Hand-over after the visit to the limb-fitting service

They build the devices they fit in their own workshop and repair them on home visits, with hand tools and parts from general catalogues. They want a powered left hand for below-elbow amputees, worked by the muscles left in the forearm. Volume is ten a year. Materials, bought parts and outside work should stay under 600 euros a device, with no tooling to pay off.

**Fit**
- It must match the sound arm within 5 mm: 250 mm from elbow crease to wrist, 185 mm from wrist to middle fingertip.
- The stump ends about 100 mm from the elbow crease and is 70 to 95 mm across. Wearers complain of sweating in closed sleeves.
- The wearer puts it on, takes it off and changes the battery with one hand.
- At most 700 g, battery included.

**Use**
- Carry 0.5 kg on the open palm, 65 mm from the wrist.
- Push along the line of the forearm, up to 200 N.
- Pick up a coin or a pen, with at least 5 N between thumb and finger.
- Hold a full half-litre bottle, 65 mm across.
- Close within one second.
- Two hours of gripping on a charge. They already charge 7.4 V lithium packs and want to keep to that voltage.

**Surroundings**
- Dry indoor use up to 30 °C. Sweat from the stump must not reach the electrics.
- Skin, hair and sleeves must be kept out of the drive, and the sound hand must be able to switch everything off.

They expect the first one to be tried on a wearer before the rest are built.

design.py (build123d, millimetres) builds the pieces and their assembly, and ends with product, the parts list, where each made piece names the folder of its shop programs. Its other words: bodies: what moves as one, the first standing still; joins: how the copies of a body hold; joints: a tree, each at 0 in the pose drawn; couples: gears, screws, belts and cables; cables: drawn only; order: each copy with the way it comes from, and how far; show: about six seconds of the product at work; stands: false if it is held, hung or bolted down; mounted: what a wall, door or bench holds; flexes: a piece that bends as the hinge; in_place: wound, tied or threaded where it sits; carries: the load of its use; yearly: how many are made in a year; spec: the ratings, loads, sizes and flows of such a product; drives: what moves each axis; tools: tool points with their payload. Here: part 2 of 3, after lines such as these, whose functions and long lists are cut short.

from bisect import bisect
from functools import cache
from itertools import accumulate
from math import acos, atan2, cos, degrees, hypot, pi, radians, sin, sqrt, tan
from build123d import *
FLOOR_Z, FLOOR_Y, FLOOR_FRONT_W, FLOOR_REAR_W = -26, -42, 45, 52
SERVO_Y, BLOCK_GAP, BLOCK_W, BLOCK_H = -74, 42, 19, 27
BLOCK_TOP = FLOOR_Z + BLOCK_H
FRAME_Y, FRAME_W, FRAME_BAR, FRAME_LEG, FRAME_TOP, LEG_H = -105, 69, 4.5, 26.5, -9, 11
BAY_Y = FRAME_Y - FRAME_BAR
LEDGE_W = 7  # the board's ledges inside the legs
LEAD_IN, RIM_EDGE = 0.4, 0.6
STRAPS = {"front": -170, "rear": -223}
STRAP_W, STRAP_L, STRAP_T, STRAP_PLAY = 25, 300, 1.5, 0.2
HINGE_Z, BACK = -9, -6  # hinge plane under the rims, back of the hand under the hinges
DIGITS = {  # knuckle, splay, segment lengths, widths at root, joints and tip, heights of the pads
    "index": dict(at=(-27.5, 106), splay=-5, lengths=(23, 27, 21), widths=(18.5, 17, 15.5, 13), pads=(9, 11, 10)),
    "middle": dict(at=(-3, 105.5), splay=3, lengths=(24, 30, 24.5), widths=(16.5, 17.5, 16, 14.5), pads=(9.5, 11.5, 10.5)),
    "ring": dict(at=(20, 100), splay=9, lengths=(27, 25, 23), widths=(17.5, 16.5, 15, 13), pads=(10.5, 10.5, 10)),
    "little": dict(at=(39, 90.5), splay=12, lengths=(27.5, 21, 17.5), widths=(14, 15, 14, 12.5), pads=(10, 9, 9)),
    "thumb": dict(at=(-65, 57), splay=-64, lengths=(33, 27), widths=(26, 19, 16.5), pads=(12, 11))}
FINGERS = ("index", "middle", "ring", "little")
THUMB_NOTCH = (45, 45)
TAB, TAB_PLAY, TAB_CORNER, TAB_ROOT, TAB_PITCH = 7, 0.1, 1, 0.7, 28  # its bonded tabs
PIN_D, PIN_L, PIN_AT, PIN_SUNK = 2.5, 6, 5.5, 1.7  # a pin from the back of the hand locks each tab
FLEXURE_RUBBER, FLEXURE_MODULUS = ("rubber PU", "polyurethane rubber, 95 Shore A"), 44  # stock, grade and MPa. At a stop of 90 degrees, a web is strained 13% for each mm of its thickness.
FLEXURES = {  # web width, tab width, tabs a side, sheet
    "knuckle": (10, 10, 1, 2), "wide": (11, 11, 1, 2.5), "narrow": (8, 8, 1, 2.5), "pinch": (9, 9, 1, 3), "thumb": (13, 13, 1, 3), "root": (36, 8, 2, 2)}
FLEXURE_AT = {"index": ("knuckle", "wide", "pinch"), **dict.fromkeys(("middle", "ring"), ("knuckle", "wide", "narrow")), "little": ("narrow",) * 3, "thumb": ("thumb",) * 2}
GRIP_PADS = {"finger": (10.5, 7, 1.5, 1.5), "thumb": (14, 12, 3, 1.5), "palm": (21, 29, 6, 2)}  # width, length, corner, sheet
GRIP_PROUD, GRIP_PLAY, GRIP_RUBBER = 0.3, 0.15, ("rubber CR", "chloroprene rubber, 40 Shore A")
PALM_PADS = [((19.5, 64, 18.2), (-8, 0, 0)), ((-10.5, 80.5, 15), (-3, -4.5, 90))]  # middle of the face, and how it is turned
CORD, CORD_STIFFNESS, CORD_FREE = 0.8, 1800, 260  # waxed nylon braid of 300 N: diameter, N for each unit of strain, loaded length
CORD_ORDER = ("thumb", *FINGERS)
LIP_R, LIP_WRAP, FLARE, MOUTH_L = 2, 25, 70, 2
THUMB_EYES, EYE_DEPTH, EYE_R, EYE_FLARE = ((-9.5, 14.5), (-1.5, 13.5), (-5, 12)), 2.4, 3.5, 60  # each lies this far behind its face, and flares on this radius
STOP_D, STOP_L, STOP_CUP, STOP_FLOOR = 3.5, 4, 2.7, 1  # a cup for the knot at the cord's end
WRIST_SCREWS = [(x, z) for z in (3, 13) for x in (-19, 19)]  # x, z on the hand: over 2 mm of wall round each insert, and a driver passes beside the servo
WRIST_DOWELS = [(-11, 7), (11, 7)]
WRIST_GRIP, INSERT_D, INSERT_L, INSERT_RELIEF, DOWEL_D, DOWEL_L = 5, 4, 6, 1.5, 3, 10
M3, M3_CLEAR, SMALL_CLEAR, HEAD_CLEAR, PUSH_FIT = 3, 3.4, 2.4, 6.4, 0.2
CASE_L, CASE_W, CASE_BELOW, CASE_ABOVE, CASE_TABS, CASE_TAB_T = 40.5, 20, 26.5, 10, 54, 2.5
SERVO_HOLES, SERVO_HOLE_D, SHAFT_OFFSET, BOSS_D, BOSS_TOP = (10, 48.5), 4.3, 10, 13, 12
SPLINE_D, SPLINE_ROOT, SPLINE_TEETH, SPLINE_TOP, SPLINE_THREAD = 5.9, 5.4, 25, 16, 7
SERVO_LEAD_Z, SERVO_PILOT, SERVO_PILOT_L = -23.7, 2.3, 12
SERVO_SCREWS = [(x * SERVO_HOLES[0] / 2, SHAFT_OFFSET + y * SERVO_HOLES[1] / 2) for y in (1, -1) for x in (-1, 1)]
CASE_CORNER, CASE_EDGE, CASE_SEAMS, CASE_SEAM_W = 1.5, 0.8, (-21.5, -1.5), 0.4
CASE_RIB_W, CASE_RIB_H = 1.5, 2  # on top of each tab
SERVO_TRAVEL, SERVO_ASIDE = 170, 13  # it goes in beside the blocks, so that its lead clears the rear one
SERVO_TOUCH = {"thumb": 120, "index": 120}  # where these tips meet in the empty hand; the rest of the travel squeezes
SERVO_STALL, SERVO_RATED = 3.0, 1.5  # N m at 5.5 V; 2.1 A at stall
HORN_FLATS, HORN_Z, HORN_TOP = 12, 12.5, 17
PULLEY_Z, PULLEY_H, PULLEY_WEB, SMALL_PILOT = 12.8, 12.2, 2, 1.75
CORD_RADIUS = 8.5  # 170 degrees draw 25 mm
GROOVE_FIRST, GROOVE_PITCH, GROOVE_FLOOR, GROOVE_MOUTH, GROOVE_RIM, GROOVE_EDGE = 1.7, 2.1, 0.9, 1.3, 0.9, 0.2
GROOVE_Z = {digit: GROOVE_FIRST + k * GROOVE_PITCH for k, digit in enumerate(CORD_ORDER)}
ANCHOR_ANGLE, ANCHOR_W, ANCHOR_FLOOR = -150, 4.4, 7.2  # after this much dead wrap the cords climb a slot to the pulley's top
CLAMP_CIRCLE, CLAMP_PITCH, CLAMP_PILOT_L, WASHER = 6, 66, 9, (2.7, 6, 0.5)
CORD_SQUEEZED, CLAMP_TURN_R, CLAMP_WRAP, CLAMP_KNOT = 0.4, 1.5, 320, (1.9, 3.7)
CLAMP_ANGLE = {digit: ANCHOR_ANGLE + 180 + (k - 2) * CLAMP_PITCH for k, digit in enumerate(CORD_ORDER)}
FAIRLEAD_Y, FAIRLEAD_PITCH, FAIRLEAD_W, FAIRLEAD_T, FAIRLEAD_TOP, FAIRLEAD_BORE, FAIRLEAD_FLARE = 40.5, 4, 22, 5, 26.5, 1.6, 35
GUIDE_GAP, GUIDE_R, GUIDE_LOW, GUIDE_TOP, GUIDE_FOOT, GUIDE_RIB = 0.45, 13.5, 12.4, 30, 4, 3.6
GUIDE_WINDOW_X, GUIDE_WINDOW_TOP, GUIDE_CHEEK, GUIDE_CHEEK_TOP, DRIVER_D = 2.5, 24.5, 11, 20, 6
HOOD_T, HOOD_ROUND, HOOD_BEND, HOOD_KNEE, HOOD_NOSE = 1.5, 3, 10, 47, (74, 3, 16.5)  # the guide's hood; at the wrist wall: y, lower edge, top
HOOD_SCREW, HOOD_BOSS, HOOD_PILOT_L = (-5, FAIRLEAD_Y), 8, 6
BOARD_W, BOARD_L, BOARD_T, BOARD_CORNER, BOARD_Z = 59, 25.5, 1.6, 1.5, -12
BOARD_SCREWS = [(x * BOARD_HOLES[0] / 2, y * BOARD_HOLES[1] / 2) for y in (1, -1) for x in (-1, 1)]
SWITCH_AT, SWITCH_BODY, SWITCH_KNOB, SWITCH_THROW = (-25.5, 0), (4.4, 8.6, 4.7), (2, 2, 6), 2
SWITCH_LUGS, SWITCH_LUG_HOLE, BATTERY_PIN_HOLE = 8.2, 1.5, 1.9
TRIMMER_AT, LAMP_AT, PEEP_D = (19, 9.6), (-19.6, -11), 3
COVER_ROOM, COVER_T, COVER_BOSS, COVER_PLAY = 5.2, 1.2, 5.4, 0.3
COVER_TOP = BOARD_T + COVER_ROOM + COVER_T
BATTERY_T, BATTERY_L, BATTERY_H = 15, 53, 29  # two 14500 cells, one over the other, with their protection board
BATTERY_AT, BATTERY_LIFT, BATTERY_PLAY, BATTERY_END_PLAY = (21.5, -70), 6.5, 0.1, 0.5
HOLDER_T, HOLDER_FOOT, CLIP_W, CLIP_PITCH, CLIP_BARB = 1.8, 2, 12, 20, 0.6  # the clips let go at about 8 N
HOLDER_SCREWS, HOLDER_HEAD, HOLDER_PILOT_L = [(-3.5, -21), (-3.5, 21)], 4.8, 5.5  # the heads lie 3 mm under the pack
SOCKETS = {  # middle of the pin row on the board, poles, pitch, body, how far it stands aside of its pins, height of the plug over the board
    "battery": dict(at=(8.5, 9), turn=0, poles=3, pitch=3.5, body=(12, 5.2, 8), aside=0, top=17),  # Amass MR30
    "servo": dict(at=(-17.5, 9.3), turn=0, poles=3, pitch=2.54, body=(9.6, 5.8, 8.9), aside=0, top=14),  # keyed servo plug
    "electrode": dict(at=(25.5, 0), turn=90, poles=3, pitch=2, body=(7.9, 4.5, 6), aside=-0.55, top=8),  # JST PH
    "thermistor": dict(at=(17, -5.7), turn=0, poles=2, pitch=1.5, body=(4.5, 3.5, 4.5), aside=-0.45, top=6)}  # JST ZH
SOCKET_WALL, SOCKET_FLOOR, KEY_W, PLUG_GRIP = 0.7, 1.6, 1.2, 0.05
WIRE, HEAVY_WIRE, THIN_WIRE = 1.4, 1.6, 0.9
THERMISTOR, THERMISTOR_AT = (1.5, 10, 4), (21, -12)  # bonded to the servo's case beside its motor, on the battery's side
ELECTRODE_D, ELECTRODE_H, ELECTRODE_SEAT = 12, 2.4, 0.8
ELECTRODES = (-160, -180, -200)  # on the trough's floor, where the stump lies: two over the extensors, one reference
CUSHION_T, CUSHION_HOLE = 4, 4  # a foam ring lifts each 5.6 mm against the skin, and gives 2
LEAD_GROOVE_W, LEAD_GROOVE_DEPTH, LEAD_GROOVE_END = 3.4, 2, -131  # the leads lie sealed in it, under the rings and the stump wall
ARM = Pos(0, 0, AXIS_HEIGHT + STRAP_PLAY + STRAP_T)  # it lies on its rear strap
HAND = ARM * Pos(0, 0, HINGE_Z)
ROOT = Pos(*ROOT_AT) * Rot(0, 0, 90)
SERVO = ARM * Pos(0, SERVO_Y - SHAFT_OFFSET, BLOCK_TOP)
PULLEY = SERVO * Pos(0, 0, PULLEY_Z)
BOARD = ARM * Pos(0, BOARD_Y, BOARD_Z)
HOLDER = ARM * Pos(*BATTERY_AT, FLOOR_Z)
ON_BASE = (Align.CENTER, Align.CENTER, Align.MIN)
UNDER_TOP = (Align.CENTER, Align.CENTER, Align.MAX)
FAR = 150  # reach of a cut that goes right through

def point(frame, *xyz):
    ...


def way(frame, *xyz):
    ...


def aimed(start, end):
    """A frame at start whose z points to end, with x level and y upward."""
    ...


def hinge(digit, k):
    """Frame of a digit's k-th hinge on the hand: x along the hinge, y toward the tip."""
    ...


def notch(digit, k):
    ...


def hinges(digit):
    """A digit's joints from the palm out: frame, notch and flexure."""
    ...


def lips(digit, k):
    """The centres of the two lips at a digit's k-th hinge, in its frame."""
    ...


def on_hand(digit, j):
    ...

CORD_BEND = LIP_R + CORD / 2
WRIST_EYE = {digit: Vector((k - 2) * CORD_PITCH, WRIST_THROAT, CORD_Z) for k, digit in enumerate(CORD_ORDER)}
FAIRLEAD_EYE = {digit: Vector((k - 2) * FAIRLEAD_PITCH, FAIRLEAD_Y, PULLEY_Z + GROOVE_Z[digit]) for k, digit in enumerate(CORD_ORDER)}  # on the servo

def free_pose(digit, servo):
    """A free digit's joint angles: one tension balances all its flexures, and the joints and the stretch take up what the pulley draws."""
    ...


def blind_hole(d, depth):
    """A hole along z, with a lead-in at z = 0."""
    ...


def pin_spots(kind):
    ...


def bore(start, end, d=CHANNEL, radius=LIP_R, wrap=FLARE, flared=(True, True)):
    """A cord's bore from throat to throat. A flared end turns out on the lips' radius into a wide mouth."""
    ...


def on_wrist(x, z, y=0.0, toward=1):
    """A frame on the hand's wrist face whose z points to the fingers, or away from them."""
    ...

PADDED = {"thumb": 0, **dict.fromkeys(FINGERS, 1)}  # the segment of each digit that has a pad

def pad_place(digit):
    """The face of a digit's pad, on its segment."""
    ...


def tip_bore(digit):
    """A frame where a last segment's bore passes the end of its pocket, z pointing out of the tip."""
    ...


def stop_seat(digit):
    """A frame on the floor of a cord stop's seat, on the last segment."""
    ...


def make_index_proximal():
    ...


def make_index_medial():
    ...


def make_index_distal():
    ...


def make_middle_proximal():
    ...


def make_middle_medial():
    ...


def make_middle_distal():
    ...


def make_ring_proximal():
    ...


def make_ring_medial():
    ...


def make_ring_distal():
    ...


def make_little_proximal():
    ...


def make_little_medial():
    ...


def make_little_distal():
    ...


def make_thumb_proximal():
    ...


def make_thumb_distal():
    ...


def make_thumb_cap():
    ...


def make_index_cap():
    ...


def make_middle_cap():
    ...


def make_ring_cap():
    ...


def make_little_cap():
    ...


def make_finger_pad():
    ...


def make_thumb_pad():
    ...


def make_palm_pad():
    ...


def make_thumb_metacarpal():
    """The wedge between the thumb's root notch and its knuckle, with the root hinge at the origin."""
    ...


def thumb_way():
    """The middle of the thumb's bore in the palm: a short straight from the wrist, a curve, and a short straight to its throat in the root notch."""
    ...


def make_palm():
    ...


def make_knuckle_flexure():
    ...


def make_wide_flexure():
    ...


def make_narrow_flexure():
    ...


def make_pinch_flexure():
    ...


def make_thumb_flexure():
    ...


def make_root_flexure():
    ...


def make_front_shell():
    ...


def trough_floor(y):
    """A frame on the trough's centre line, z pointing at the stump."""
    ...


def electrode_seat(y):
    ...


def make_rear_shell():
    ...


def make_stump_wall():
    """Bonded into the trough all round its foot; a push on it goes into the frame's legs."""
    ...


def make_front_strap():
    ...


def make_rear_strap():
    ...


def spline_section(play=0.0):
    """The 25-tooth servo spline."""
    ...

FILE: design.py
def make_servo_case():
    """Motor, four spur stages, two output bearings, potentiometer and driver lie inside"""
    with BuildPart() as part:
        with BuildSketch(Plane.XY.offset(-CASE_BELOW)):
            with Locations((0, SHAFT_OFFSET)):
                RectangleRounded(CASE_W, CASE_L, CASE_CORNER)
        extrude(amount=CASE_BELOW + CASE_ABOVE)
        chamfer(part.faces().filter_by(Plane.XY).edges(), CASE_EDGE)
        for z in CASE_SEAMS:  # seams of the case's three parts
            with BuildSketch(Plane.XY.offset(z)):
                with Locations((0, SHAFT_OFFSET)):
                    Rectangle(CASE_W + 1, CASE_L + 1)
                    RectangleRounded(CASE_W - CASE_SEAM_W, CASE_L - CASE_SEAM_W, CASE_CORNER, mode=Mode.SUBTRACT)
            extrude(amount=CASE_SEAM_W, mode=Mode.SUBTRACT)
        with BuildSketch():
            with Locations((0, SHAFT_OFFSET)):
                RectangleRounded(BLOCK_W, CASE_TABS, CASE_CORNER)
            with Locations(*SERVO_SCREWS):
                Circle(SERVO_HOLE_D / 2, mode=Mode.SUBTRACT)
        extrude(amount=CASE_TAB_T)
        with BuildSketch(Plane.YZ):  # a rib on each tab
            with Locations((SHAFT_OFFSET, CASE_TAB_T)):
                Polygon((-CASE_TABS / 2, 0), (CASE_TABS / 2, 0), (CASE_L / 2, CASE_RIB_H), (-CASE_L / 2, CASE_RIB_H), align=None)
        extrude(amount=CASE_RIB_W / 2, both=True)
        with BuildSketch(Plane.XY.offset(CASE_ABOVE)):  # bosses of the output and the gear before it
            Circle(BOSS_D / 2)
            with Locations((0, BOSS_D / 2 + 1)):
                Circle(BOSS_D / 3)
        extrude(amount=BOSS_TOP - CASE_ABOVE)
        with Locations((0, 0, CASE_TAB_T)):
            Cylinder(SPLINE_D / 2 + 0.05, BOSS_TOP, align=ON_BASE, mode=Mode.SUBTRACT)
    return part.part


def make_servo_output():
    with BuildPart() as part:
        with Locations((0, 0, CASE_TAB_T)):
            Cylinder(SPLINE_D / 2, BOSS_TOP - CASE_TAB_T, align=ON_BASE)
        extrude(Pos(0, 0, BOSS_TOP) * spline_section(), amount=SPLINE_TOP - BOSS_TOP)
        with Locations((0, 0, SPLINE_TOP)):
            Cylinder(M3 / 2, SPLINE_THREAD, align=UNDER_TOP, mode=Mode.SUBTRACT)
    return part.part


def make_servo_horn():
    with BuildPart() as part:
        with BuildSketch(Plane.XY.offset(HORN_Z)):
            RegularPolygon(HORN_FLATS / 2, 6, major_radius=False)
            Circle(M3_CLEAR / 2, mode=Mode.SUBTRACT)
        extrude(amount=HORN_TOP - HORN_Z)
        extrude(Pos(0, 0, BOSS_TOP) * spline_section(0.02), amount=SPLINE_TOP - BOSS_TOP, mode=Mode.SUBTRACT)
    return part.part


def clamp_place(digit):
    """A frame on the pulley's top at a cord's clamp screw, x pointing outward."""
    return Rot(0, 0, CLAMP_ANGLE[digit]) * Pos(CLAMP_CIRCLE, 0, PULLEY_H)


def make_pulley():
    """A groove for each cord, the thumb's lowest, round a socket for the horn; the cords' clamps are on top."""
    socket_top, floor, rim = HORN_TOP - PULLEY_Z, CORD_RADIUS - CORD / 2, CORD_RADIUS + GROOVE_RIM
    with BuildPart() as part:
        with BuildSketch(Plane.XZ) as section:
            Polygon((M3_CLEAR / 2, 0), (rim, 0), (rim, PULLEY_H), (HEAD_CLEAR / 2, PULLEY_H),
                    (HEAD_CLEAR / 2, socket_top + PULLEY_WEB), (M3_CLEAR / 2, socket_top + PULLEY_WEB), align=None)
            with Locations(*[(0, z) for z in GROOVE_Z.values()]):
                Polygon((floor, GROOVE_FLOOR / 2), (floor, -GROOVE_FLOOR / 2), (rim, -GROOVE_MOUTH / 2), (rim, GROOVE_MOUTH / 2), align=None, mode=Mode.SUBTRACT)
            fillet(section.vertices().group_by(Axis.X)[-1], GROOVE_EDGE)
        revolve(axis=Axis.Z)
        with BuildSketch():
            RegularPolygon((HORN_FLATS + PUSH_FIT) / 2, 6, major_radius=False)
        extrude(amount=socket_top, mode=Mode.SUBTRACT)
        chamfer(part.faces().sort_by(Axis.Z)[0].inner_wires()[0].edges(), LEAD_IN)
        with BuildSketch(Plane.XY.offset(GROOVE_FIRST - GROOVE_FLOOR / 2 + TAB_PLAY).rotated((0, 0, ANCHOR_ANGLE))):
            with Locations((ANCHOR_FLOOR, 0)):
                RectangleRounded(2 * ANCHOR_W, ANCHOR_W, CORD, align=(Align.MIN, Align.CENTER))
        extrude(amount=PULLEY_H, mode=Mode.SUBTRACT)
        with BuildSketch(Plane.XZ.rotated((0, 0, ANCHOR_ANGLE))):  # a lip, where the cords turn out of the slot
            with Locations((ANCHOR_FLOOR - LIP_R, PULLEY_H - LIP_R)):
                Rectangle(ANCHOR_W, ANCHOR_W, align=Align.MIN)
                Circle(LIP_R, mode=Mode.SUBTRACT)
        extrude(amount=ANCHOR_W / 2, both=True, mode=Mode.SUBTRACT)
        with Locations(*[clamp_place(digit) for digit in CORD_ORDER]):
            Cylinder(SMALL_PILOT / 2, CLAMP_PILOT_L, align=UNDER_TOP, mode=Mode.SUBTRACT)
    return part.part


def make_fairlead():
    """An upright plate with a flared eye for each cord, and the hood's floor under the cords. The servo's front screws hold its foot."""
    toe, throat_half = SHAFT_OFFSET + CASE_L / 2 + PUSH_FIT, Vector(0, FAIRLEAD_T / 2 - EYE_R * sin(radians(FAIRLEAD_FLARE)), 0)
    back, front, foot = FAIRLEAD_Y - FAIRLEAD_T / 2, FAIRLEAD_Y + FAIRLEAD_T / 2, CASE_TAB_T + GUIDE_FOOT
    eyes = [bore(eye - throat_half, eye + throat_half, FAIRLEAD_BORE, EYE_R, FAIRLEAD_FLARE) for eye in FAIRLEAD_EYE.values()]
    with BuildPart() as part:
        with BuildSketch(Plane.YZ) as side:
            Polygon((toe, CASE_TAB_T), (front, CASE_TAB_T), (front, FAIRLEAD_TOP), (back, FAIRLEAD_TOP), (back, foot), (toe, foot), align=None)
            fillet(side.vertices().sort_by_distance((back, foot, 0))[0], LEAD_IN)
        extrude(amount=FAIRLEAD_W / 2, both=True)
        chamfer(part.edges().filter_by(Axis.Y).group_by(Axis.Z)[-1], 2 * LEAD_IN)
        with BuildSketch(Plane.YZ):  # the hood's floor, just under its edges
            level = [(FAIRLEAD_Y, GUIDE_LOW - PUSH_FIT), (HOOD_KNEE, GUIDE_LOW - PUSH_FIT), (HOOD_NOSE[0] - PUSH_FIT, HOOD_NOSE[1] - PUSH_FIT)]
            Polygon(*[(y, z - HOOD_T) for y, z in level], *level[::-1], align=None)
        extrude(amount=GUIDE_R, both=True)
        with Locations(*[(side_x * (FAIRLEAD_W - HOOD_T) / 2, toe, CASE_TAB_T) for side_x in (-1, 1)]):  # low walls beside the screws
            Box(HOOD_T, FAIRLEAD_Y - toe, GUIDE_LOW - PUSH_FIT - CASE_TAB_T, align=(Align.CENTER, Align.MIN, Align.MIN))
        add(eyes, mode=Mode.SUBTRACT)
        with Locations((0, 0, CASE_TAB_T)):  # room for the tab's rib
            Box(CASE_RIB_W + 1, 2 * back, CASE_RIB_H + PUSH_FIT, align=ON_BASE, mode=Mode.SUBTRACT)
        with Locations(*[(x, y, foot) for x, y in SERVO_SCREWS if y > 0]):
            Cylinder(M3_CLEAR / 2, GUIDE_FOOT, align=UNDER_TOP, mode=Mode.SUBTRACT)
        with Locations(Pos(*HOOD_SCREW, FAIRLEAD_TOP) * Rot(180, 0, 0)):
            add(blind_hole(SMALL_PILOT, HOOD_PILOT_L), mode=Mode.SUBTRACT)
    return part.part


def hood(inset):
    """The guide's body, round behind the pulley and sloping down to the wrist wall; less inset at its sides and top, and then open below and in front."""
    y, low, top = HOOD_NOSE
    fall = (GUIDE_TOP - top) / (y - HOOD_KNEE)
    with BuildPart() as body:
        with BuildSketch(Plane.YZ) as side:
            Polygon((-FAR, GUIDE_LOW), (HOOD_KNEE, GUIDE_LOW), (y + inset, low - inset), (y + inset, top - fall * inset), (HOOD_KNEE, GUIDE_TOP), (-FAR, GUIDE_TOP), align=None)
            fillet(side.vertices().sort_by_distance((HOOD_KNEE, GUIDE_TOP, 0))[0], HOOD_BEND)
        extrude(amount=2 * GUIDE_R, both=True)
        with BuildSketch():
            Circle(GUIDE_R - inset)
            Rectangle(2 * (GUIDE_R - inset), FAR, align=(Align.CENTER, Align.MIN))
        extrude(amount=2 * GUIDE_TOP, mode=Mode.INTERSECT)
        fillet(body.edges().filter_by(Axis.X, reverse=True).filter_by(lambda edge: edge.bounding_box().min.Z > GUIDE_LOW + 1), HOOD_ROUND - inset)
    return Pos(0, 0, -inset) * body.part


def make_cord_guide():
    """A closed guard round the pulley, which keeps slack cords in their grooves, and a hood over the cords as far as the wrist wall.
    The servo's rear screws hold its foot, and the fairlead bears the hood."""
    room, foot = CORD_RADIUS + GROOVE_RIM + GUIDE_GAP, CASE_TAB_T + GUIDE_FOOT
    toe, heel = SHAFT_OFFSET - CASE_L / 2 - PUSH_FIT, SHAFT_OFFSET - CASE_TABS / 2 - 1
    screws = [(x, y) for x, y in SERVO_SCREWS if y < 0]
    outside = hood(0)
    with BuildPart() as channel:
        add(hood(HOOD_T))
        Cylinder(GUIDE_R, GUIDE_TOP, align=ON_BASE, mode=Mode.SUBTRACT)
    with BuildPart() as part:
        add(outside)
        add(channel.part, mode=Mode.SUBTRACT)
        with Locations((0, heel, CASE_TAB_T)):
            Box(2 * GUIDE_R, toe - heel, GUIDE_FOOT, align=(Align.CENTER, Align.MIN, Align.MIN))
        with Locations((0, screws[0][1], CASE_TAB_T)):  # two cheeks straddle the servo's case, and take a knock from the side
            Box(2 * GUIDE_R, GUIDE_CHEEK, GUIDE_CHEEK_TOP - CASE_TAB_T, align=(Align.CENTER, Align.MIN, Align.MIN))
        Cylinder(room, GUIDE_TOP - HOOD_T, align=ON_BASE, mode=Mode.SUBTRACT)
        with Locations((0, toe, 0)):
            Box(CASE_W + 2 * PUSH_FIT, CASE_L, CASE_ABOVE + 2 * PUSH_FIT, align=(Align.CENTER, Align.MIN, Align.MIN), mode=Mode.SUBTRACT)
        with Locations((GUIDE_WINDOW_X, 0, 0)):  # the cords' window, open below, so that it goes on over them
            Box(GUIDE_R - HOOD_T - GUIDE_WINDOW_X, GUIDE_R, GUIDE_WINDOW_TOP, align=Align.MIN, mode=Mode.SUBTRACT)
        with Locations((0, 0, CASE_TAB_T)):  # room for the tab's rib
            Box(CASE_RIB_W + 1, CASE_TABS, CASE_RIB_H + PUSH_FIT, align=ON_BASE, mode=Mode.SUBTRACT)
        with BuildSketch(Plane.YZ):  # buttress between the screws' heads
            Polygon((heel, foot), (1 - GUIDE_R, foot), (1 - GUIDE_R, GUIDE_WINDOW_TOP), (heel, GUIDE_LOW), align=None)
        extrude(amount=GUIDE_RIB / 2, both=True)
        with Locations(*[(x, y, foot) for x, y in screws]):
            Cylinder(M3_CLEAR / 2, GUIDE_FOOT, align=UNDER_TOP, mode=Mode.SUBTRACT)
            Cylinder(DRIVER_D / 2, GUIDE_TOP, align=ON_BASE, mode=Mode.SUBTRACT)
        with Locations((*HOOD_SCREW, FAIRLEAD_TOP)):
            Cylinder(HOOD_BOSS / 2, GUIDE_TOP - FAIRLEAD_TOP - HOOD_T / 2, align=ON_BASE)
            Cylinder(SMALL_CLEAR / 2, HOOD_T, align=ON_BASE, mode=Mode.SUBTRACT)
        with Locations((*HOOD_SCREW, FAIRLEAD_TOP + HOOD_T)):
            Cylinder(HOLDER_HEAD / 2, GUIDE_TOP, align=ON_BASE, mode=Mode.SUBTRACT)
    return part.part


def make_cord_stop():
    with BuildPart() as part:
        Cylinder(STOP_D / 2, STOP_L, align=ON_BASE)
        chamfer(part.edges().sort_by(Axis.Z)[0], PUSH_FIT)
        Cylinder((CORD + PUSH_FIT) / 2, STOP_L, align=ON_BASE, mode=Mode.SUBTRACT)
        with Locations((0, 0, STOP_FLOOR)):
            Cylinder(STOP_CUP / 2, STOP_L, align=ON_BASE, mode=Mode.SUBTRACT)
    return part.part


# ---------------------------------------------------------------- electrics
def make_controller_board():
    battery = SOCKETS["battery"]
    with BuildPart() as part:
        with BuildSketch():
            RectangleRounded(BOARD_W, BOARD_L, BOARD_CORNER)
            with Locations(*BOARD_SCREWS):
                Circle(SMALL_CLEAR / 2, mode=Mode.SUBTRACT)
            with Locations(SWITCH_AT), GridLocations(0, SWITCH_LUGS, 1, 2):
                Circle(SWITCH_LUG_HOLE / 2, mode=Mode.SUBTRACT)
            with Locations(battery["at"]), GridLocations(battery["pitch"], 0, battery["poles"], 1):
                Circle(BATTERY_PIN_HOLE / 2, mode=Mode.SUBTRACT)
        extrude(amount=BOARD_T)
    return part.part


def make_board_cover():
    """A roof with a skirt over the frame, on the board's own screws; the stump wall closes its rear."""
    inner, rear, skirt = FRAME_W / 2 - FRAME_BAR, COVER_PLAY - FRAME_LEG / 2, FRAME_TOP - BOARD_Z + PUSH_FIT
    with BuildPart() as part:
        with Locations((0, rear, skirt)):
            Box(2 * (inner + COVER_T), FRAME_LEG - COVER_PLAY + COVER_T, COVER_TOP - skirt, align=(Align.CENTER, Align.MIN, Align.MIN))
            chamfer(part.faces().sort_by(Axis.Z)[-1].edges(), LEAD_IN)
            Box(2 * inner, FRAME_LEG - COVER_PLAY, COVER_TOP - COVER_T - skirt, align=(Align.CENTER, Align.MIN, Align.MIN), mode=Mode.SUBTRACT)
        with Locations(*[(x, y, BOARD_T) for x, y in BOARD_SCREWS]):
            Cylinder(COVER_BOSS / 2, COVER_ROOM, align=ON_BASE)
            Cylinder(SMALL_CLEAR / 2, COVER_TOP, align=ON_BASE, mode=Mode.SUBTRACT)
        with BuildSketch():  # windows for the plugs, the switch, the threshold trimmer and the lamp
            for name, s in SOCKETS.items():
                with Locations(Pos(0, 0, -BOARD_T) * socket_place(name)):
                    Rectangle(s["body"][0] + 2 * COVER_PLAY, s["body"][1] + 2 * COVER_PLAY)
            with Locations(SWITCH_AT):
                Rectangle(SWITCH_KNOB[0] + 2 * COVER_PLAY, SWITCH_KNOB[1] + SWITCH_THROW + 2 * COVER_PLAY)
            with Locations(TRIMMER_AT, LAMP_AT):
                Circle(PEEP_D / 2)
        extrude(amount=COVER_TOP, mode=Mode.SUBTRACT)
    return part.part


def make_power_switch():
    with BuildPart() as part:
        Box(*SWITCH_BODY, align=ON_BASE)
        with Locations((0, -SWITCH_THROW / 2, SWITCH_BODY[2])):
            Box(*SWITCH_KNOB, align=ON_BASE)
    return part.part


def make_battery():
    with BuildPart() as part:
        with BuildSketch(Plane.XZ):
            with Locations((0, BATTERY_H / 2)):
                SlotOverall(BATTERY_H, BATTERY_T, rotation=90)
        extrude(amount=BATTERY_L / 2, both=True)
        fillet(part.faces().filter_by(Plane.XZ).edges(), 1)
    return part.part


def make_battery_holder():
    """A cradle with two pairs of clips. Both ends of the pack stand free above it, for finger and thumb."""
    room, half = BATTERY_T / 2 + BATTERY_PLAY, BATTERY_L / 2 + BATTERY_END_PLAY
    low, high, outer = BATTERY_LIFT + room, BATTERY_LIFT + BATTERY_H - BATTERY_T / 2, room + HOLDER_T
    top = high + room * sin(acos((BATTERY_T / 2 - CLIP_BARB) / room))
    with BuildPart() as part:
        with BuildSketch(Plane.XZ):  # cradle, cut away under its outer side where the shell rises
            Polygon((-outer, 0), (0, 0), (outer * cos(pi / 4), low - outer * sin(pi / 4)), (0, low), (-outer, low), align=None)
            with Locations((0, low)):
                Circle(outer)
                Rectangle(FAR, FAR, align=(Align.CENTER, Align.MIN), mode=Mode.SUBTRACT)
        extrude(amount=half + HOLDER_T, both=True)
        with Locations((0, -CLIP_PITCH / 2, low), (0, CLIP_PITCH / 2, low)):
            Box(2 * outer, CLIP_W, top - low, align=ON_BASE)
        with BuildSketch(Plane.XZ):
            SlotCenterPoint((0, (low + high) / 2), (0, high), 2 * room)
        extrude(amount=half, both=True, mode=Mode.SUBTRACT)
        chamfer(part.edges().filter_by(Axis.Y).group_by(Axis.Z)[-1], LEAD_IN / 2)
        with Locations(*[(x, y, HOLDER_FOOT) for x, y in HOLDER_SCREWS]):
            Cylinder(SMALL_CLEAR / 2, HOLDER_FOOT, align=UNDER_TOP, mode=Mode.SUBTRACT)
            Cylinder(HOLDER_HEAD / 2, low, align=ON_BASE, mode=Mode.SUBTRACT)
    return part.part


def make_electrode_cushion():
    with BuildPart() as part:
        with BuildSketch():
            Circle(ELECTRODE_D / 2)
            Circle(CUSHION_HOLE / 2, mode=Mode.SUBTRACT)
        extrude(amount=CUSHION_T)
    return part.part


def make_electrode():
    with BuildPart() as part:
        Cylinder(ELECTRODE_D / 2, ELECTRODE_H, align=ON_BASE)
        fillet(part.edges().sort_by(Axis.Z)[-1], ELECTRODE_H / 2)
    return part.part


def socket_place(name):
    return Pos(*SOCKETS[name]["at"], BOARD_T) * Rot(0, 0, SOCKETS[name]["turn"]) * Pos(0, SOCKETS[name]["aside"])


def socket(name):
    """A shrouded header with a slot for its plug's key; pins left off"""
    length, width, height = SOCKETS[name]["body"]
    with BuildPart() as part:
        Box(length, width, height, align=ON_BASE)
        with BuildSketch(Plane.XY.offset(SOCKET_FLOOR)):
            Rectangle(length - 2 * SOCKET_WALL, width - 2 * SOCKET_WALL)
            Rectangle(KEY_W, width, align=(Align.CENTER, Align.MIN))
        extrude(amount=height, mode=Mode.SUBTRACT)
    return part.part


def plug(name):
    length, width, _ = SOCKETS[name]["body"]
    with BuildPart() as part:
        with BuildSketch(Plane.XY.offset(SOCKET_FLOOR)):
            Rectangle(length - 2 * SOCKET_WALL + PLUG_GRIP, width - 2 * SOCKET_WALL + PLUG_GRIP)
            Rectangle(KEY_W - PUSH_FIT, width / 2, align=(Align.CENTER, Align.MIN))
        extrude(amount=SOCKETS[name]["top"] - SOCKET_FLOOR)
    return part.part


def make_battery_socket():
    return socket("battery")


def make_battery_plug():
    return plug("battery")


def make_servo_socket():
    return socket("servo")


def make_servo_plug():
    return plug("servo")


def make_electrode_socket():
    return socket("electrode")


def make_electrode_plug():
    return plug("electrode")


def make_thermistor_socket():
    return socket("thermistor")


def make_thermistor_plug():
    return plug("thermistor")


def make_servo_thermistor():
    with BuildPart() as part:
        Box(*THERMISTOR, align=(Align.MIN, Align.CENTER, Align.CENTER))
        chamfer(part.faces().sort_by(Axis.X)[-1].edges(), LEAD_IN)
    return part.part


# ---------------------------------------------------------------- standard parts
def pan_screw(d, length, head, height, tip):
    """Cross-recessed pan head on z = 0, shank down; tip: length and end diameter of its point."""
    with BuildPart() as part:
        with BuildSketch(Plane.XZ):
            Polygon((0, -length), (tip[1] / 2, -length), (d / 2, tip[0] - length), (d / 2, 0), (head / 2, 0), (head / 2, height / 2), (head / 3, height), (0, height), align=None)
        revolve(axis=Axis.Z)
        with BuildSketch(Plane.XY.offset(height)):
            Rectangle(d, d / 4)
            Rectangle(d / 4, d)
        extrude(amount=-height / 2, mode=Mode.SUBTRACT)
    return part.part


def make_wrist_screw():
    return pan_screw(M3, 10, 5.6, 2.4, (0.35, 2.3))


def make_horn_screw():
    return pan_screw(M3, 8, 5.6, 2.4, (0.35, 2.3))


def make_servo_screw():
    return pan_screw(2.9, 13, 5.5, 2.4, (2.3, 0.6))


def small_screw(length):
    return pan_screw(2.2, length, 4.2, 1.8, (1.8, 0.4))


def make_clamp_screw():
    return small_screw(8)


def make_guide_screw():
    return small_screw(6.5)


def make_holder_screw():
    return small_screw(6.5)


def make_board_screw():
    return small_screw(13)


def make_clamp_washer():
    with BuildPart() as part:
        with BuildSketch():
            Circle(WASHER[1] / 2)
            Circle(WASHER[0] / 2, mode=Mode.SUBTRACT)
        extrude(amount=WASHER[2])
    return part.part


def make_insert():
    with BuildPart() as part:
        Cylinder(INSERT_D / 2, INSERT_L, align=UNDER_TOP)
        Cylinder(M3 / 2, INSERT_L, align=UNDER_TOP, mode=Mode.SUBTRACT)
    return part.part


def dowel_pin(d, length):
    with BuildPart() as part:
        Cylinder(d / 2, length, align=ON_BASE)
        chamfer(part.edges().filter_by(GeomType.CIRCLE), d / 10)
    return part.part


def make_dowel():
    return dowel_pin(DOWEL_D, DOWEL_L)


def make_tab_pin():
    return dowel_pin(PIN_D, PIN_L)


def tip_hinge(digit):
    return hinges(digit)[-1][0]


def flexure_places(kind):
    return [(digit, k) for digit, kinds in FLEXURE_AT.items() for k, this in enumerate(kinds) if this == kind]


# Digit, joint, side of the joint (-1 toward the palm) and place of each tab's pin
TAB_PINS = [(digit, j, round(y / PIN_AT), frame * Pos(x, y, BACK + PIN_SUNK)) for digit in CORD_ORDER for j, (frame, _, kind) in enumerate(hinges(digit)) for x, y in pin_spots(kind)]

if __name__ == "__main__":
    knuckle_flexure, wide_flexure, narrow_flexure, thumb_flexure = make_knuckle_flexure(), make_wide_flexure(), make_narrow_flexure(), make_thumb_flexure()
    tab_pin, finger_pad, palm_pad, cord_stop, insert, dowel = make_tab_pin(), make_finger_pad(), make_palm_pad(), make_cord_stop(), make_insert(), make_dowel()
    electrode, electrode_cushion, clamp_washer, clamp_screw = make_electrode(), make_electrode_cushion(), make_clamp_washer(), make_clamp_screw()
    wrist_screw, servo_screw, holder_screw, board_screw = make_wrist_screw(), make_servo_screw(), make_holder_screw(), make_board_screw()
    assembly = Compound(children=[
        ARM * make_front_shell(),  # Front shell-1
        ARM * make_rear_shell(),  # Rear shell-1
        ARM * make_stump_wall(),  # Stump wall-1
        HAND * make_palm(),  # Palm-1

        HAND * ROOT * make_thumb_metacarpal(),  # Thumb metacarpal-1
        HAND * hinge("thumb", 0) * make_thumb_proximal(),  # Thumb proximal-1
        HAND * hinge("thumb", 1) * make_thumb_distal(),  # Thumb distal-1
        HAND * hinge("index", 0) * make_index_proximal(),  # Index proximal-1
        HAND * hinge("index", 1) * make_index_medial(),  # Index medial-1
        HAND * hinge("index", 2) * make_index_distal(),  # Index distal-1
        HAND * hinge("middle", 0) * make_middle_proximal(),  # Middle proximal-1
        HAND * hinge("middle", 1) * make_middle_medial(),  # Middle medial-1
        HAND * hinge("middle", 2) * make_middle_distal(),  # Middle distal-1
        HAND * hinge("ring", 0) * make_ring_proximal(),  # Ring proximal-1
        HAND * hinge("ring", 1) * make_ring_medial(),  # Ring medial-1
        HAND * hinge("ring", 2) * make_ring_distal(),  # Ring distal-1
        HAND * hinge("little", 0) * make_little_proximal(),  # Little proximal-1
        HAND * hinge("little", 1) * make_little_medial(),  # Little medial-1
        HAND * hinge("little", 2) * make_little_distal(),  # Little distal-1
        HAND * ROOT * make_root_flexure(),  # Root flexure-1
        *[HAND * hinge(*place) * thumb_flexure for place in flexure_places("thumb")],  # Thumb flexure
        *[HAND * hinge(*place) * knuckle_flexure for place in flexure_places("knuckle")],  # Knuckle flexure
        *[HAND * hinge(*place) * wide_flexure for place in flexure_places("wide")],  # Wide flexure
        *[HAND * hinge(*place) * narrow_flexure for place in flexure_places("narrow")],  # Narrow flexure
        HAND * hinge(*flexure_places("pinch")[0]) * make_pinch_flexure(),  # Pinch flexure-1
        *[HAND * place * tab_pin for *_, place in TAB_PINS],  # Tab pin
        HAND * tip_hinge("thumb") * make_thumb_cap(),  # Thumb cap-1
        HAND * tip_hinge("index") * make_index_cap(),  # Index cap-1
        HAND * tip_hinge("middle") * make_middle_cap(),  # Middle cap-1
        HAND * tip_hinge("ring") * make_ring_cap(),  # Ring cap-1
        HAND * tip_hinge("little") * make_little_cap(),  # Little cap-1
        HAND * hinge("thumb", PADDED["thumb"]) * pad_place("thumb") * make_thumb_pad(),  # Thumb pad-1
        *[HAND * hinge(digit, PADDED[digit]) * pad_place(digit) * finger_pad for digit in FINGERS],  # Finger pad
        *[HAND * Pos(at) * Rot(*turn) * palm_pad for at, turn in PALM_PADS],  # Palm pad
        *[HAND * tip_hinge(digit) * stop_seat(digit) * cord_stop for digit in CORD_ORDER],  # Cord stop
        *[HAND * on_wrist(x, z, toward=-1) * insert for x, z in WRIST_SCREWS],  # Insert
        *[HAND * on_wrist(x, z, -DOWEL_L / 2) * dowel for x, z in WRIST_DOWELS],  # Dowel
        *[HAND * on_wrist(x, z, -WRIST_GRIP, -1) * wrist_screw for x, z in WRIST_SCREWS],  # Wrist screw
        SERVO * make_servo_case(),  # Servo case-1
        SERVO * make_servo_output(),  # Servo output-1
        SERVO * Pos(CASE_W / 2, *THERMISTOR_AT) * make_servo_thermistor(),  # Servo thermistor-1
        SERVO * make_servo_horn(),  # Servo horn-1
        PULLEY * make_pulley(),  # Pulley-1
        SERVO * Pos(0, 0, HORN_TOP + PULLEY_WEB) * make_horn_screw(),  # Horn screw-1
        *[PULLEY * clamp_place(digit) * Pos(0, 0, CORD_SQUEEZED) * clamp_washer for digit in CORD_ORDER],  # Clamp washer
        *[PULLEY * clamp_place(digit) * Pos(0, 0, CORD_SQUEEZED + WASHER[2]) * clamp_screw for digit in CORD_ORDER],  # Clamp screw
        SERVO * make_fairlead(),  # Fairlead-1
        SERVO * make_cord_guide(),  # Cord guide-1
        SERVO * Pos(*HOOD_SCREW, FAIRLEAD_TOP + HOOD_T) * make_guide_screw(),  # Guide screw-1
        *[SERVO * Pos(x, y, CASE_TAB_T + GUIDE_FOOT) * servo_screw for x, y in SERVO_SCREWS],  # Servo screw
        HOLDER * make_battery_holder(),  # Battery holder-1
        *[HOLDER * Pos(x, y, HOLDER_FOOT) * holder_screw for x, y in HOLDER_SCREWS],  # Holder screw
        HOLDER * Pos(0, 0, BATTERY_LIFT) * make_battery(),  # Battery-1
        BOARD * make_controller_board(),  # Controller board-1
        BOARD * Pos(*SWITCH_AT, BOARD_T) * make_power_switch(),  # Power switch-1
        BOARD * make_board_cover(),  # Board cover-1
        *[BOARD * Pos(x, y, COVER_TOP) * board_screw for x, y in BOARD_SCREWS],  # Board screw
        BOARD * socket_place("battery") * make_battery_socket(),  # Battery socket-1
        BOARD * socket_place("battery") * make_battery_plug(),  # Battery plug-1
        BOARD * socket_place("servo") * make_servo_socket(),  # Servo socket-1
        BOARD * socket_place("servo") * make_servo_plug(),  # Servo plug-1
        BOARD * socket_place("electrode") * make_electrode_socket(),  # Electrode socket-1
        BOARD * socket_place("electrode") * make_electrode_plug(),  # Electrode plug-1
        BOARD * socket_place("thermistor") * make_thermistor_socket(),  # Thermistor socket-1
        BOARD * socket_place("thermistor") * make_thermistor_plug(),  # Thermistor plug-1
        *[ARM * electrode_seat(y) * electrode_cushion for y in ELECTRODES],  # Electrode cushion
        *[ARM * electrode_seat(y) * Pos(0, 0, CUSHION_T) * electrode for y in ELECTRODES],  # Electrode
        ARM * make_front_strap(),  # Front strap-1
        ARM * make_rear_strap(),  # Rear strap-1
    ])


# ---------------------------------------------------------------- the product
def listed(vector):
    return [round(v, 4) for v in vector]


def copies(piece, count):
    return [f"{piece}-{k + 1}" for k in range(count)]


def via(body, frame, xyz, heading):
    """A point of a cable on a body, and the way the cable runs there."""
    return [body, listed(point(frame, xyz)), listed(way(frame, heading))]


def chain(digit):
    """A digit from the palm out: joint, the body and copy that it moves, its flexure, its frame and its range."""
    names = (("knuckle", "proximal"), ("end joint", "distal")) if digit == "thumb" else (("knuckle", "proximal"), ("middle joint", "medial"), ("end joint", "distal"))
    links = [("root", "metacarpal", "Root flexure-1", ROOT, sum(THUMB_NOTCH))] if digit == "thumb" else []
    for k, ((joint, segment), kind) in enumerate(zip(names, FLEXURE_AT[digit])):
        links.append((joint, segment, f"{kind.title()} flexure-{flexure_places(kind).index((digit, k)) + 1}", hinge(digit, k), sum(notch(digit, k))))
    return [dict(joint=f"{digit} {joint}", body=f"{digit} {segment}", copy=f"{digit.title()} {segment}-1", flexure=flex, frame=HAND * frame, range=most)
            for joint, segment, flex, frame, most in links]


def taut(spots):
    """A stretched cord: straight from each spot (body, place) to the next, and turning within a millimetre of each."""
    through = []
    for (body, a), (next_body, b) in zip(spots, spots[1:]):
        heading = (b - a).normalized()
        ease = heading * min(0.5, (b - a).length / 4)
        through += [[body, listed(a + ease * bool(through)), listed(heading)], [next_body, listed(b - ease), listed(heading)]]
    return through


def cord(digit):
    """From its knot round its clamp screw, down into its groove and round the pulley, through the fairlead to the wrist, then over every lip to its stop in the tip."""
    z, links, eye = GROOVE_Z[digit], chain(digit), FAIRLEAD_EYE[digit]
    anchor, lane, top = PULLEY * Rot(0, 0, ANCHOR_ANGLE), (CORD_ORDER.index(digit) - 2) * CORD, PULLEY_H + CORD / 2
    climb, leave = ANCHOR_FLOOR + CORD / 2, degrees(atan2(eye.Y, eye.X) - acos(CORD_RADIUS / hypot(eye.X, eye.Y)))
    knot = [via("pulley", PULLEY * clamp_place(digit) * Pos(*CLAMP_KNOT, 1.5 * CORD) * Rot(0, 0, -CLAMP_WRAP) * Rot(0, 120 * k, 0), (0, k * CORD / 3, -CORD), (-1, 0, 0)) for k in range(-3, 1)]
    turn = [via("pulley", PULLEY * clamp_place(digit) * Rot(0, 0, 90 - CLAMP_WRAP * k / 4), (CLAMP_TURN_R, 0, CORD_SQUEEZED / 2), (0, 1, 0)) for k in range(4, -1, -1)]
    on_pulley = [via("pulley", anchor, (ANCHOR_FLOOR - LIP_R, lane / 2, top), (1, 0, 0)),
                 *[via("pulley", anchor, (climb, lane, level), (0, 0, -1)) for level in (PULLEY_H - LIP_R, z + CORD) if z < level <= PULLEY_H - LIP_R],
                 via("pulley", anchor * Rot(0, 0, degrees(ANCHOR_W / 2 / CORD_RADIUS)), (CORD_RADIUS, 0, z), (0, 1, 0))]
    wrap = [via("support", PULLEY * Rot(0, 0, ANCHOR_ANGLE * k / 4), (CORD_RADIUS, 0, z), (0, 1, 0)) for k in (3, 2, 1)]
    free = [("support", point(PULLEY * Rot(0, 0, leave), CORD_RADIUS, 0, z)), ("support", point(SERVO, eye))]
    spots = [("support", WRIST_EYE[digit])]
    if digit == "thumb":
        spots += [("support", thumb_way()[1] @ (k / 4)) for k in range(5)]
    for j, (before, link) in enumerate(zip(["support", *[link["body"] for link in links]], links)):
        spots += zip((before, link["body"]), on_hand(digit, j))
        if 0 <= (k := j - (digit == "thumb")) < len(DIGITS[digit]["lengths"]) - 1:  # along the roof of the segment's slot
            near, far = point(hinge(digit, k), lips(digit, k)[1]), point(hinge(digit, k + 1), lips(digit, k + 1)[0])
            spots += [(link["body"], point(aimed(near, far), 0, -CORD_BEND, along)) for along in (0, (far - near).length)]
    spots += [(links[-1]["body"], point(tip_hinge(digit) * frame, 0, 0, along)) for frame, along in ((tip_bore(digit), 0), (stop_seat(digit), STOP_L))]
    return knot + turn + on_pulley + wrap + taut(free + [(body, point(HAND, spot)) for body, spot in spots])


def pole(name, k):
    """Where a wire enters a plug, coming down."""
    s = SOCKETS[name]
    return via("support", BOARD * socket_place(name), ((k - (s["poles"] - 1) / 2) * s["pitch"], 0, s["top"]), (0, 0, -1))


def servo_wire(k):
    """Out of the case's foot, through the notch under the rear block and over the frame's bar."""
    x, z = SOCKETS["servo"]["at"][0] + (k - 1) * SOCKETS["servo"]["pitch"], BLOCK_TOP + SERVO_LEAD_Z + (1 - k) * (WIRE + 0.1)
    case, run = SERVO_Y - CASE_L / 2, SERVO_Y - CASE_L / 2 - 4.5
    return [via("support", ARM, (0, case, z), (0, -1, 0)), via("support", ARM, (-5, run, z), (-1, 0, 0)), via("support", ARM, (-BLOCK_W / 2, run, z), (-1, 0, 0)),
            via("support", ARM, (x, run, FRAME_TOP - 4), (0, 0, 1)), via("support", ARM, (x, run, BOARD_Z + BOARD_T + SOCKETS["servo"]["top"]), (0, 0, 1)),
            via("support", ARM, (x, FRAME_Y - 1.5, BOARD_Z + BOARD_T + SOCKETS["servo"]["top"] + 7), (0, -1, 0)), pole("servo", k)]


def battery_wire(k):
    """Out of the pack's rear end, low enough to leave room for a thumb, and over the frame's bar."""
    end = Vector(pole("battery", k)[1]) - ARM.position
    x, y = BATTERY_AT[0] + (k - 1) * (HEAVY_WIRE + 0.4), BATTERY_AT[1] - BATTERY_L / 2
    z, bend = FLOOR_Z + BATTERY_LIFT + BATTERY_T / 2 + 2 * HEAVY_WIRE, 3 * HEAVY_WIRE
    rise = Vector(x, y - bend, end.Z)
    return [via("support", ARM, (x, y, z), (0, -1, 0)), via("support", ARM, (x, y - bend, z + bend), (0, 0, 1)), via("support", ARM, rise, (0, 0, 1)),
            via("support", ARM, (rise + end) / 2 + Vector(0, 0, 2 * bend), end - rise), pole("battery", k)]


def thermistor_wire(k):
    """Back along the servo's case, up behind the battery's holder and over the board's cover."""
    end, bend = Vector(pole("thermistor", k)[1]) - SERVO.position, 3 * THIN_WIRE
    x, z = (CASE_W + THERMISTOR[0]) / 2, THERMISTOR_AT[1] + (0.5 - k) * (THIN_WIRE + 0.1)
    behind, rise = SHAFT_OFFSET - CASE_TABS / 2 + 1, Vector(end.X, SHAFT_OFFSET - CASE_TABS / 2 - 2, end.Z)
    return [via("support", SERVO, (x, THERMISTOR_AT[0] - THERMISTOR[1] / 2, z), (0, -1, 0)), via("support", SERVO, (x, behind + 1, z), (0, -1, 0)),
            via("support", SERVO, (rise.X, rise.Y, z + bend), (0, 0, 1)), via("support", SERVO, rise, (0, 0, 1)),
            via("support", SERVO, rise + Vector(0, -bend, bend), (0, -1, 0)), via("support", SERVO, end + Vector(0, bend, bend), (0, -1, 0)), pole("thermistor", k)]


def electrode_wire(k):
    """Down through its cushion, along the groove and under the stump wall, then under the frame's leg and up to the board."""
    x, sunk, bend = (1 - k) * (THIN_WIRE + 0.1), THIN_WIRE / 2 + 0.1 - LEAD_GROOVE_DEPTH, 3 * THIN_WIRE
    wall, beside, under = BAY_Y - FRAME_LEG, FRAME_W / 2 + 2 * THIN_WIRE, FRAME_TOP - LEG_H - bend
    end = Vector(pole("electrode", k)[1]) - ARM.position
    stations = [y for y in ELECTRODES[::-1] if y > ELECTRODES[k]]
    return [via("support", ARM * electrode_seat(ELECTRODES[k]), (x, -1, CUSHION_T), (0, 0, -1)),
            *[via("support", ARM * trough_floor(y), (x, 0, sunk), (0, 1, 0)) for y in (ELECTRODES[k] + bend, *stations, wall - 0.5)],
            via("support", ARM * trough_floor(wall), (x, bend, bend), (0, 0.2, 1)),
            via("support", ARM, (FRAME_W / 2 - FRAME_BAR - LEDGE_W, end.Y, under), (1, 0.1, 0.1)), via("support", ARM, (beside, end.Y, under + bend), (0, 0, 1)),
            via("support", ARM, (beside, end.Y, end.Z), (0, 0, 1)), via("support", ARM, ((beside + end.X) / 2, end.Y, end.Z + 2 * bend), (-1, 0, 0)), pole("electrode", k)]


CHAINS = {digit: chain(digit) for digit in CORD_ORDER}
# The closed hand: thumb and index finger stand where they meet, the other three run on to the end of the travel.
CLOSED = {digit: free_pose(digit, SERVO_TOUCH.get(digit, SERVO_TRAVEL)) for digit in CORD_ORDER}
LINKS = [dict(link, on=before["body"], after=before["copy"], digit=digit, closed=angle) for digit, links in CHAINS.items()
         for before, link, angle in zip([dict(body="support", copy="Palm-1"), *links], links, CLOSED[digit])]
PINS = copies("Tab pin", len(TAB_PINS))
BONDED = {  # each small piece of the hand, and the segment that it is bonded to
    **{name: CHAINS[digit][j - (side < 0)]["copy"] if j or side > 0 else "Palm-1" for name, (digit, j, side, _) in zip(PINS, TAB_PINS)},
    **{name: CHAINS[digit][1]["copy"] for name, digit in zip(["Thumb pad-1", *copies("Finger pad", 4)], CORD_ORDER)},
    **dict.fromkeys(copies("Palm pad", 2), "Palm-1"),
    **{f"{digit.title()} cap-1": CHAINS[digit][-1]["copy"] for digit in CORD_ORDER},
    **{name: CHAINS[digit][-1]["copy"] for name, digit in zip(copies("Cord stop", 5), CORD_ORDER)}}
CAP_SIZES = {"thumb": 18, "index": 14, "middle": 15, "ring": 13, "little": 12}
HAND_COLOUR, RUBBER_COLOUR, SHELL_COLOUR = "#b2bcb4 plastic", "#b2bcb4 rubber", "#b4c3b4 plastic"
SERVO_NAME = "standard-size digital servo 35 kg cm, steel gears, two ball bearings, 5.5 V 2.1 A stall"
STRAP_NAME, STRAP_COLOUR = f"hook-and-loop strap {STRAP_W} x {STRAP_L}, nylon loop with a hook tab at each end", "#b4c3b4 fabric"


def printed(name, material, finish):
    return {name: {"folder": name.lower().replace(" ", "_"), "material": material, "finish": finish}}


def put(names, heading, travel):
    return {"put": [names] if isinstance(names, str) else names, "from": listed(heading), "travel": travel}


UP, DOWN, FORWARD, REARWARD = (0, 0, 1), (0, 0, -1), (0, 1, 0), (0, -1, 0)
product = {
    "name": "3D printed transradial hand prosthesis",
    "yearly": 10,
    "pieces": {
        **printed("Front shell", "ABS", SHELL_COLOUR), **printed("Rear shell", "ABS", SHELL_COLOUR),
        **printed("Stump wall", "ABS", SHELL_COLOUR), **printed("Board cover", "ABS", SHELL_COLOUR),
        **printed("Pulley", "PA12", SHELL_COLOUR), **printed("Fairlead", "PA12", SHELL_COLOUR),
        **printed("Cord guide", "PA12", SHELL_COLOUR), **printed("Battery holder", "PA12", SHELL_COLOUR),
        **printed("Palm", "PA12", HAND_COLOUR),
        **{name: piece for link in LINKS for name, piece in printed(link["copy"][:-2], "PA12", HAND_COLOUR).items()},
        # The flexures are of polyurethane rubber, 95 Shore A, and of no softer compound: their stiffness is the hand's return spring.
        **{f"{kind.title()} flexure": {"folder": f"{kind}_flexure", "material": FLEXURE_RUBBER[0], "finish": RUBBER_COLOUR} for kind in FLEXURES},
        **{f"{kind.title()} pad": {"folder": f"{kind}_pad", "material": GRIP_RUBBER[0], "finish": RUBBER_COLOUR} for kind in GRIP_PADS},
        **{f"{digit.title()} cap": {"bought": f"rubber fingertip cap {size} mm", "finish": RUBBER_COLOUR, "material": "rubber NR", "grams": 0.8} for digit, size in CAP_SIZES.items()},
        "Controller board": {"folder": "controller_board", "material": "FR4", "finish": "white plastic"},
        "Servo case": {"bought": SERVO_NAME, "finish": "black plastic", "grams": 57.5},
        "Servo output": {"bought": SERVO_NAME, "finish": "stainless steel", "material": "stainless steel 303", "grams": 2.5,
                         "threads": [{"male": False, "d": M3, "pitch": 0.5, "from": [0, 0, SPLINE_TOP], "to": [0, 0, SPLINE_TOP - SPLINE_THREAD]}]},
        "Servo thermistor": {"bought": "NTC surface thermistor 10k, 10 x 4 x 1.5, with two leads", "finish": "black plastic", "grams": 0.3},
        "Servo horn": {"bought": "hexagon horn 12 mm, 25 teeth", "finish": "aluminium", "material": "aluminium 6061-T6", "grams": 1.3},
        "Cord stop": {"bought": "knot cup 3.5 x 4 for 0.8 mm cord, black", "finish": "black paint", "material": "brass C260", "grams": 0.2},
        "Battery": {"bought": "Li-ion battery 2S 14500 7.4 V 800 mAh 3 A with protection and balancing board and thermistor, three wires", "finish": "light grey plastic", "grams": 44},
        "Power switch": {"bought": "slide switch SPDT 8.6 x 4.4, 12 V 0.1 A", "finish": "black plastic", "grams": 0.6},
        "Electrode": {"bought": "dry EMG electrode sensor 12 mm with lead", "finish": "stainless steel", "material": "stainless steel 316", "grams": 2},
        "Electrode cushion": {"bought": "soft closed-cell foam ring 12 x 4 x 4, self-adhesive on both faces", "finish": "light grey rubber", "material": "foam", "grams": 0.05},
        **{f"{name.title()} strap": {"bought": STRAP_NAME, "finish": STRAP_COLOUR, "material": "fabric", "grams": 2.5} for name in STRAPS},
        "Battery socket": {"bought": "Amass MR30PB socket, 3 poles, 15 A", "finish": "#d9b23a plastic", "material": "PA6", "grams": 1},
        "Battery plug": {"bought": "Amass MR30 plug, 3 poles, 15 A", "finish": "#d9b23a plastic", "material": "PA6", "grams": 1.2},
        "Servo socket": {"bought": "keyed socket 3 x 2.54 mm, 3 A", "finish": "white plastic", "material": "PA6", "grams": 0.5},
        "Servo plug": {"bought": "keyed plug 3 x 2.54 mm, 3 A", "finish": "black plastic", "material": "PA6", "grams": 0.5},
        "Electrode socket": {"bought": "JST PH socket B3B-PH-K", "finish": "white plastic", "material": "PA6", "grams": 0.2},
        "Electrode plug": {"bought": "JST PH plug PHR-3", "finish": "white plastic", "material": "PA6", "grams": 0.2},
        "Thermistor socket": {"bought": "JST ZH socket B2B-ZR", "finish": "white plastic", "material": "PA6", "grams": 0.1},
        "Thermistor plug": {"bought": "JST ZH plug ZHR-2", "finish": "white plastic", "material": "PA6", "grams": 0.1},
        "Insert": {"bought": "INSERT M3x6"}, "Dowel": {"bought": "ISO2338 3x10"}, "Tab pin": {"bought": "ISO2338 2.5x6"},
        "Wrist screw": {"bought": "ISO7045 M3x10"}, "Horn screw": {"bought": "ISO7045 M3x8"},  # both with a thread-locking patch
        "Servo screw": {"bought": "TAPPING 2.9x13"}, "Holder screw": {"bought": "TAPPING 2.2x6.5"}, "Board screw": {"bought": "TAPPING 2.2x13"},
        "Guide screw": {"bought": "TAPPING 2.2x6.5"}, "Clamp screw": {"bought": "TAPPING 2.2x8"}, "Clamp washer": {"bought": "ISO7089 M2.5"},
    },
    "bodies": {
        "support": ["Front shell-1", "Rear shell-1", "Palm-1"],
        "pulley": ["Servo output-1", "Servo horn-1", "Pulley-1", "Horn screw-1", *copies("Clamp washer", 5), *copies("Clamp screw", 5)],
        **{link["body"]: [link["copy"], *[after["flexure"] for after in LINKS if after["on"] == link["body"]],
                          *[name for name, holder in BONDED.items() if holder == link["copy"]]] for link in LINKS},
    },
    "joins": [
        ["Rear shell-1", "Front shell-1", "glue"], ["Stump wall-1", "Rear shell-1", "glue"],
        *[[link["flexure"], link[end], "glue"] for link in LINKS for end in ("after", "copy")],
        *[[name, holder, "glue"] for name, holder in BONDED.items()],
        *[[name, "Palm-1", "press"] for name in copies("Insert", 4)],  # knurled and melted in with a hot tip
        ["Battery-1", "Battery holder-1", "snap"], ["Servo thermistor-1", "Servo case-1", "glue"],
        *[[name, other, "glue"] for name, electrode in zip(copies("Electrode cushion", 3), copies("Electrode", 3)) for other in ("Rear shell-1", electrode)],
        *[[f"{name.title()} strap-1", "Rear shell-1", "tie"] for name in STRAPS],  # each end is wound round the bar over its slot, and hooked onto itself
        *[[name, "Controller board-1", "solder"] for name in ("Power switch-1", *[f"{name.title()} socket-1" for name in SOCKETS])],
        *[[f"{name.title()} plug-1", f"{name.title()} socket-1", "press"] for name in SOCKETS],  # held by their contacts and friction ramps
    ],
    "joints": [
        {"name": "servo", "type": "hinge", "on": "support", "moves": "pulley", "at": listed(SERVO.position), "axis": [0, 0, -1], "range": [0, SERVO_TRAVEL]},
        *[{"name": link["joint"], "type": "hinge", "on": link["on"], "moves": link["body"], "at": listed(link["frame"].position),
           "axis": listed(way(link["frame"], 1, 0, 0)), "range": [0, link["range"]], "flexes": link["flexure"]} for link in LINKS],
    ],
    "couples": [{"follows": link["joint"], "drive": "servo", "ratio": link["closed"] / SERVO_TRAVEL, "cable": True} for link in LINKS],
    # The controller reads the servo's current and stops closing at 1 A, which is 1.4 N m, whatever the object's size.
    # A second later it eases to 0.3 A. The grip stays: gears and cords each pass 0.7 of the load, either way, so it takes under a quarter of the closing torque to hold.
    # Thumb and index finger then pinch with about 7 N, and a 25 mm block with 10. A 65 mm bottle, laid at 35 degrees through the thumb's web, bears 7 N along its axis.
    "drives": [{"joint": "servo", "by": ["Servo case-1", "Servo output-1"], "rated": SERVO_RATED, "peak": SERVO_STALL, "speed": 440}],
    "tools": [{"on": "Palm-1", "at": listed(point(HAND, 0, 65, 16)), "payload_kg": 0.5}],
    "carries": [{"on": ["Palm-1"], "newtons": 5}],
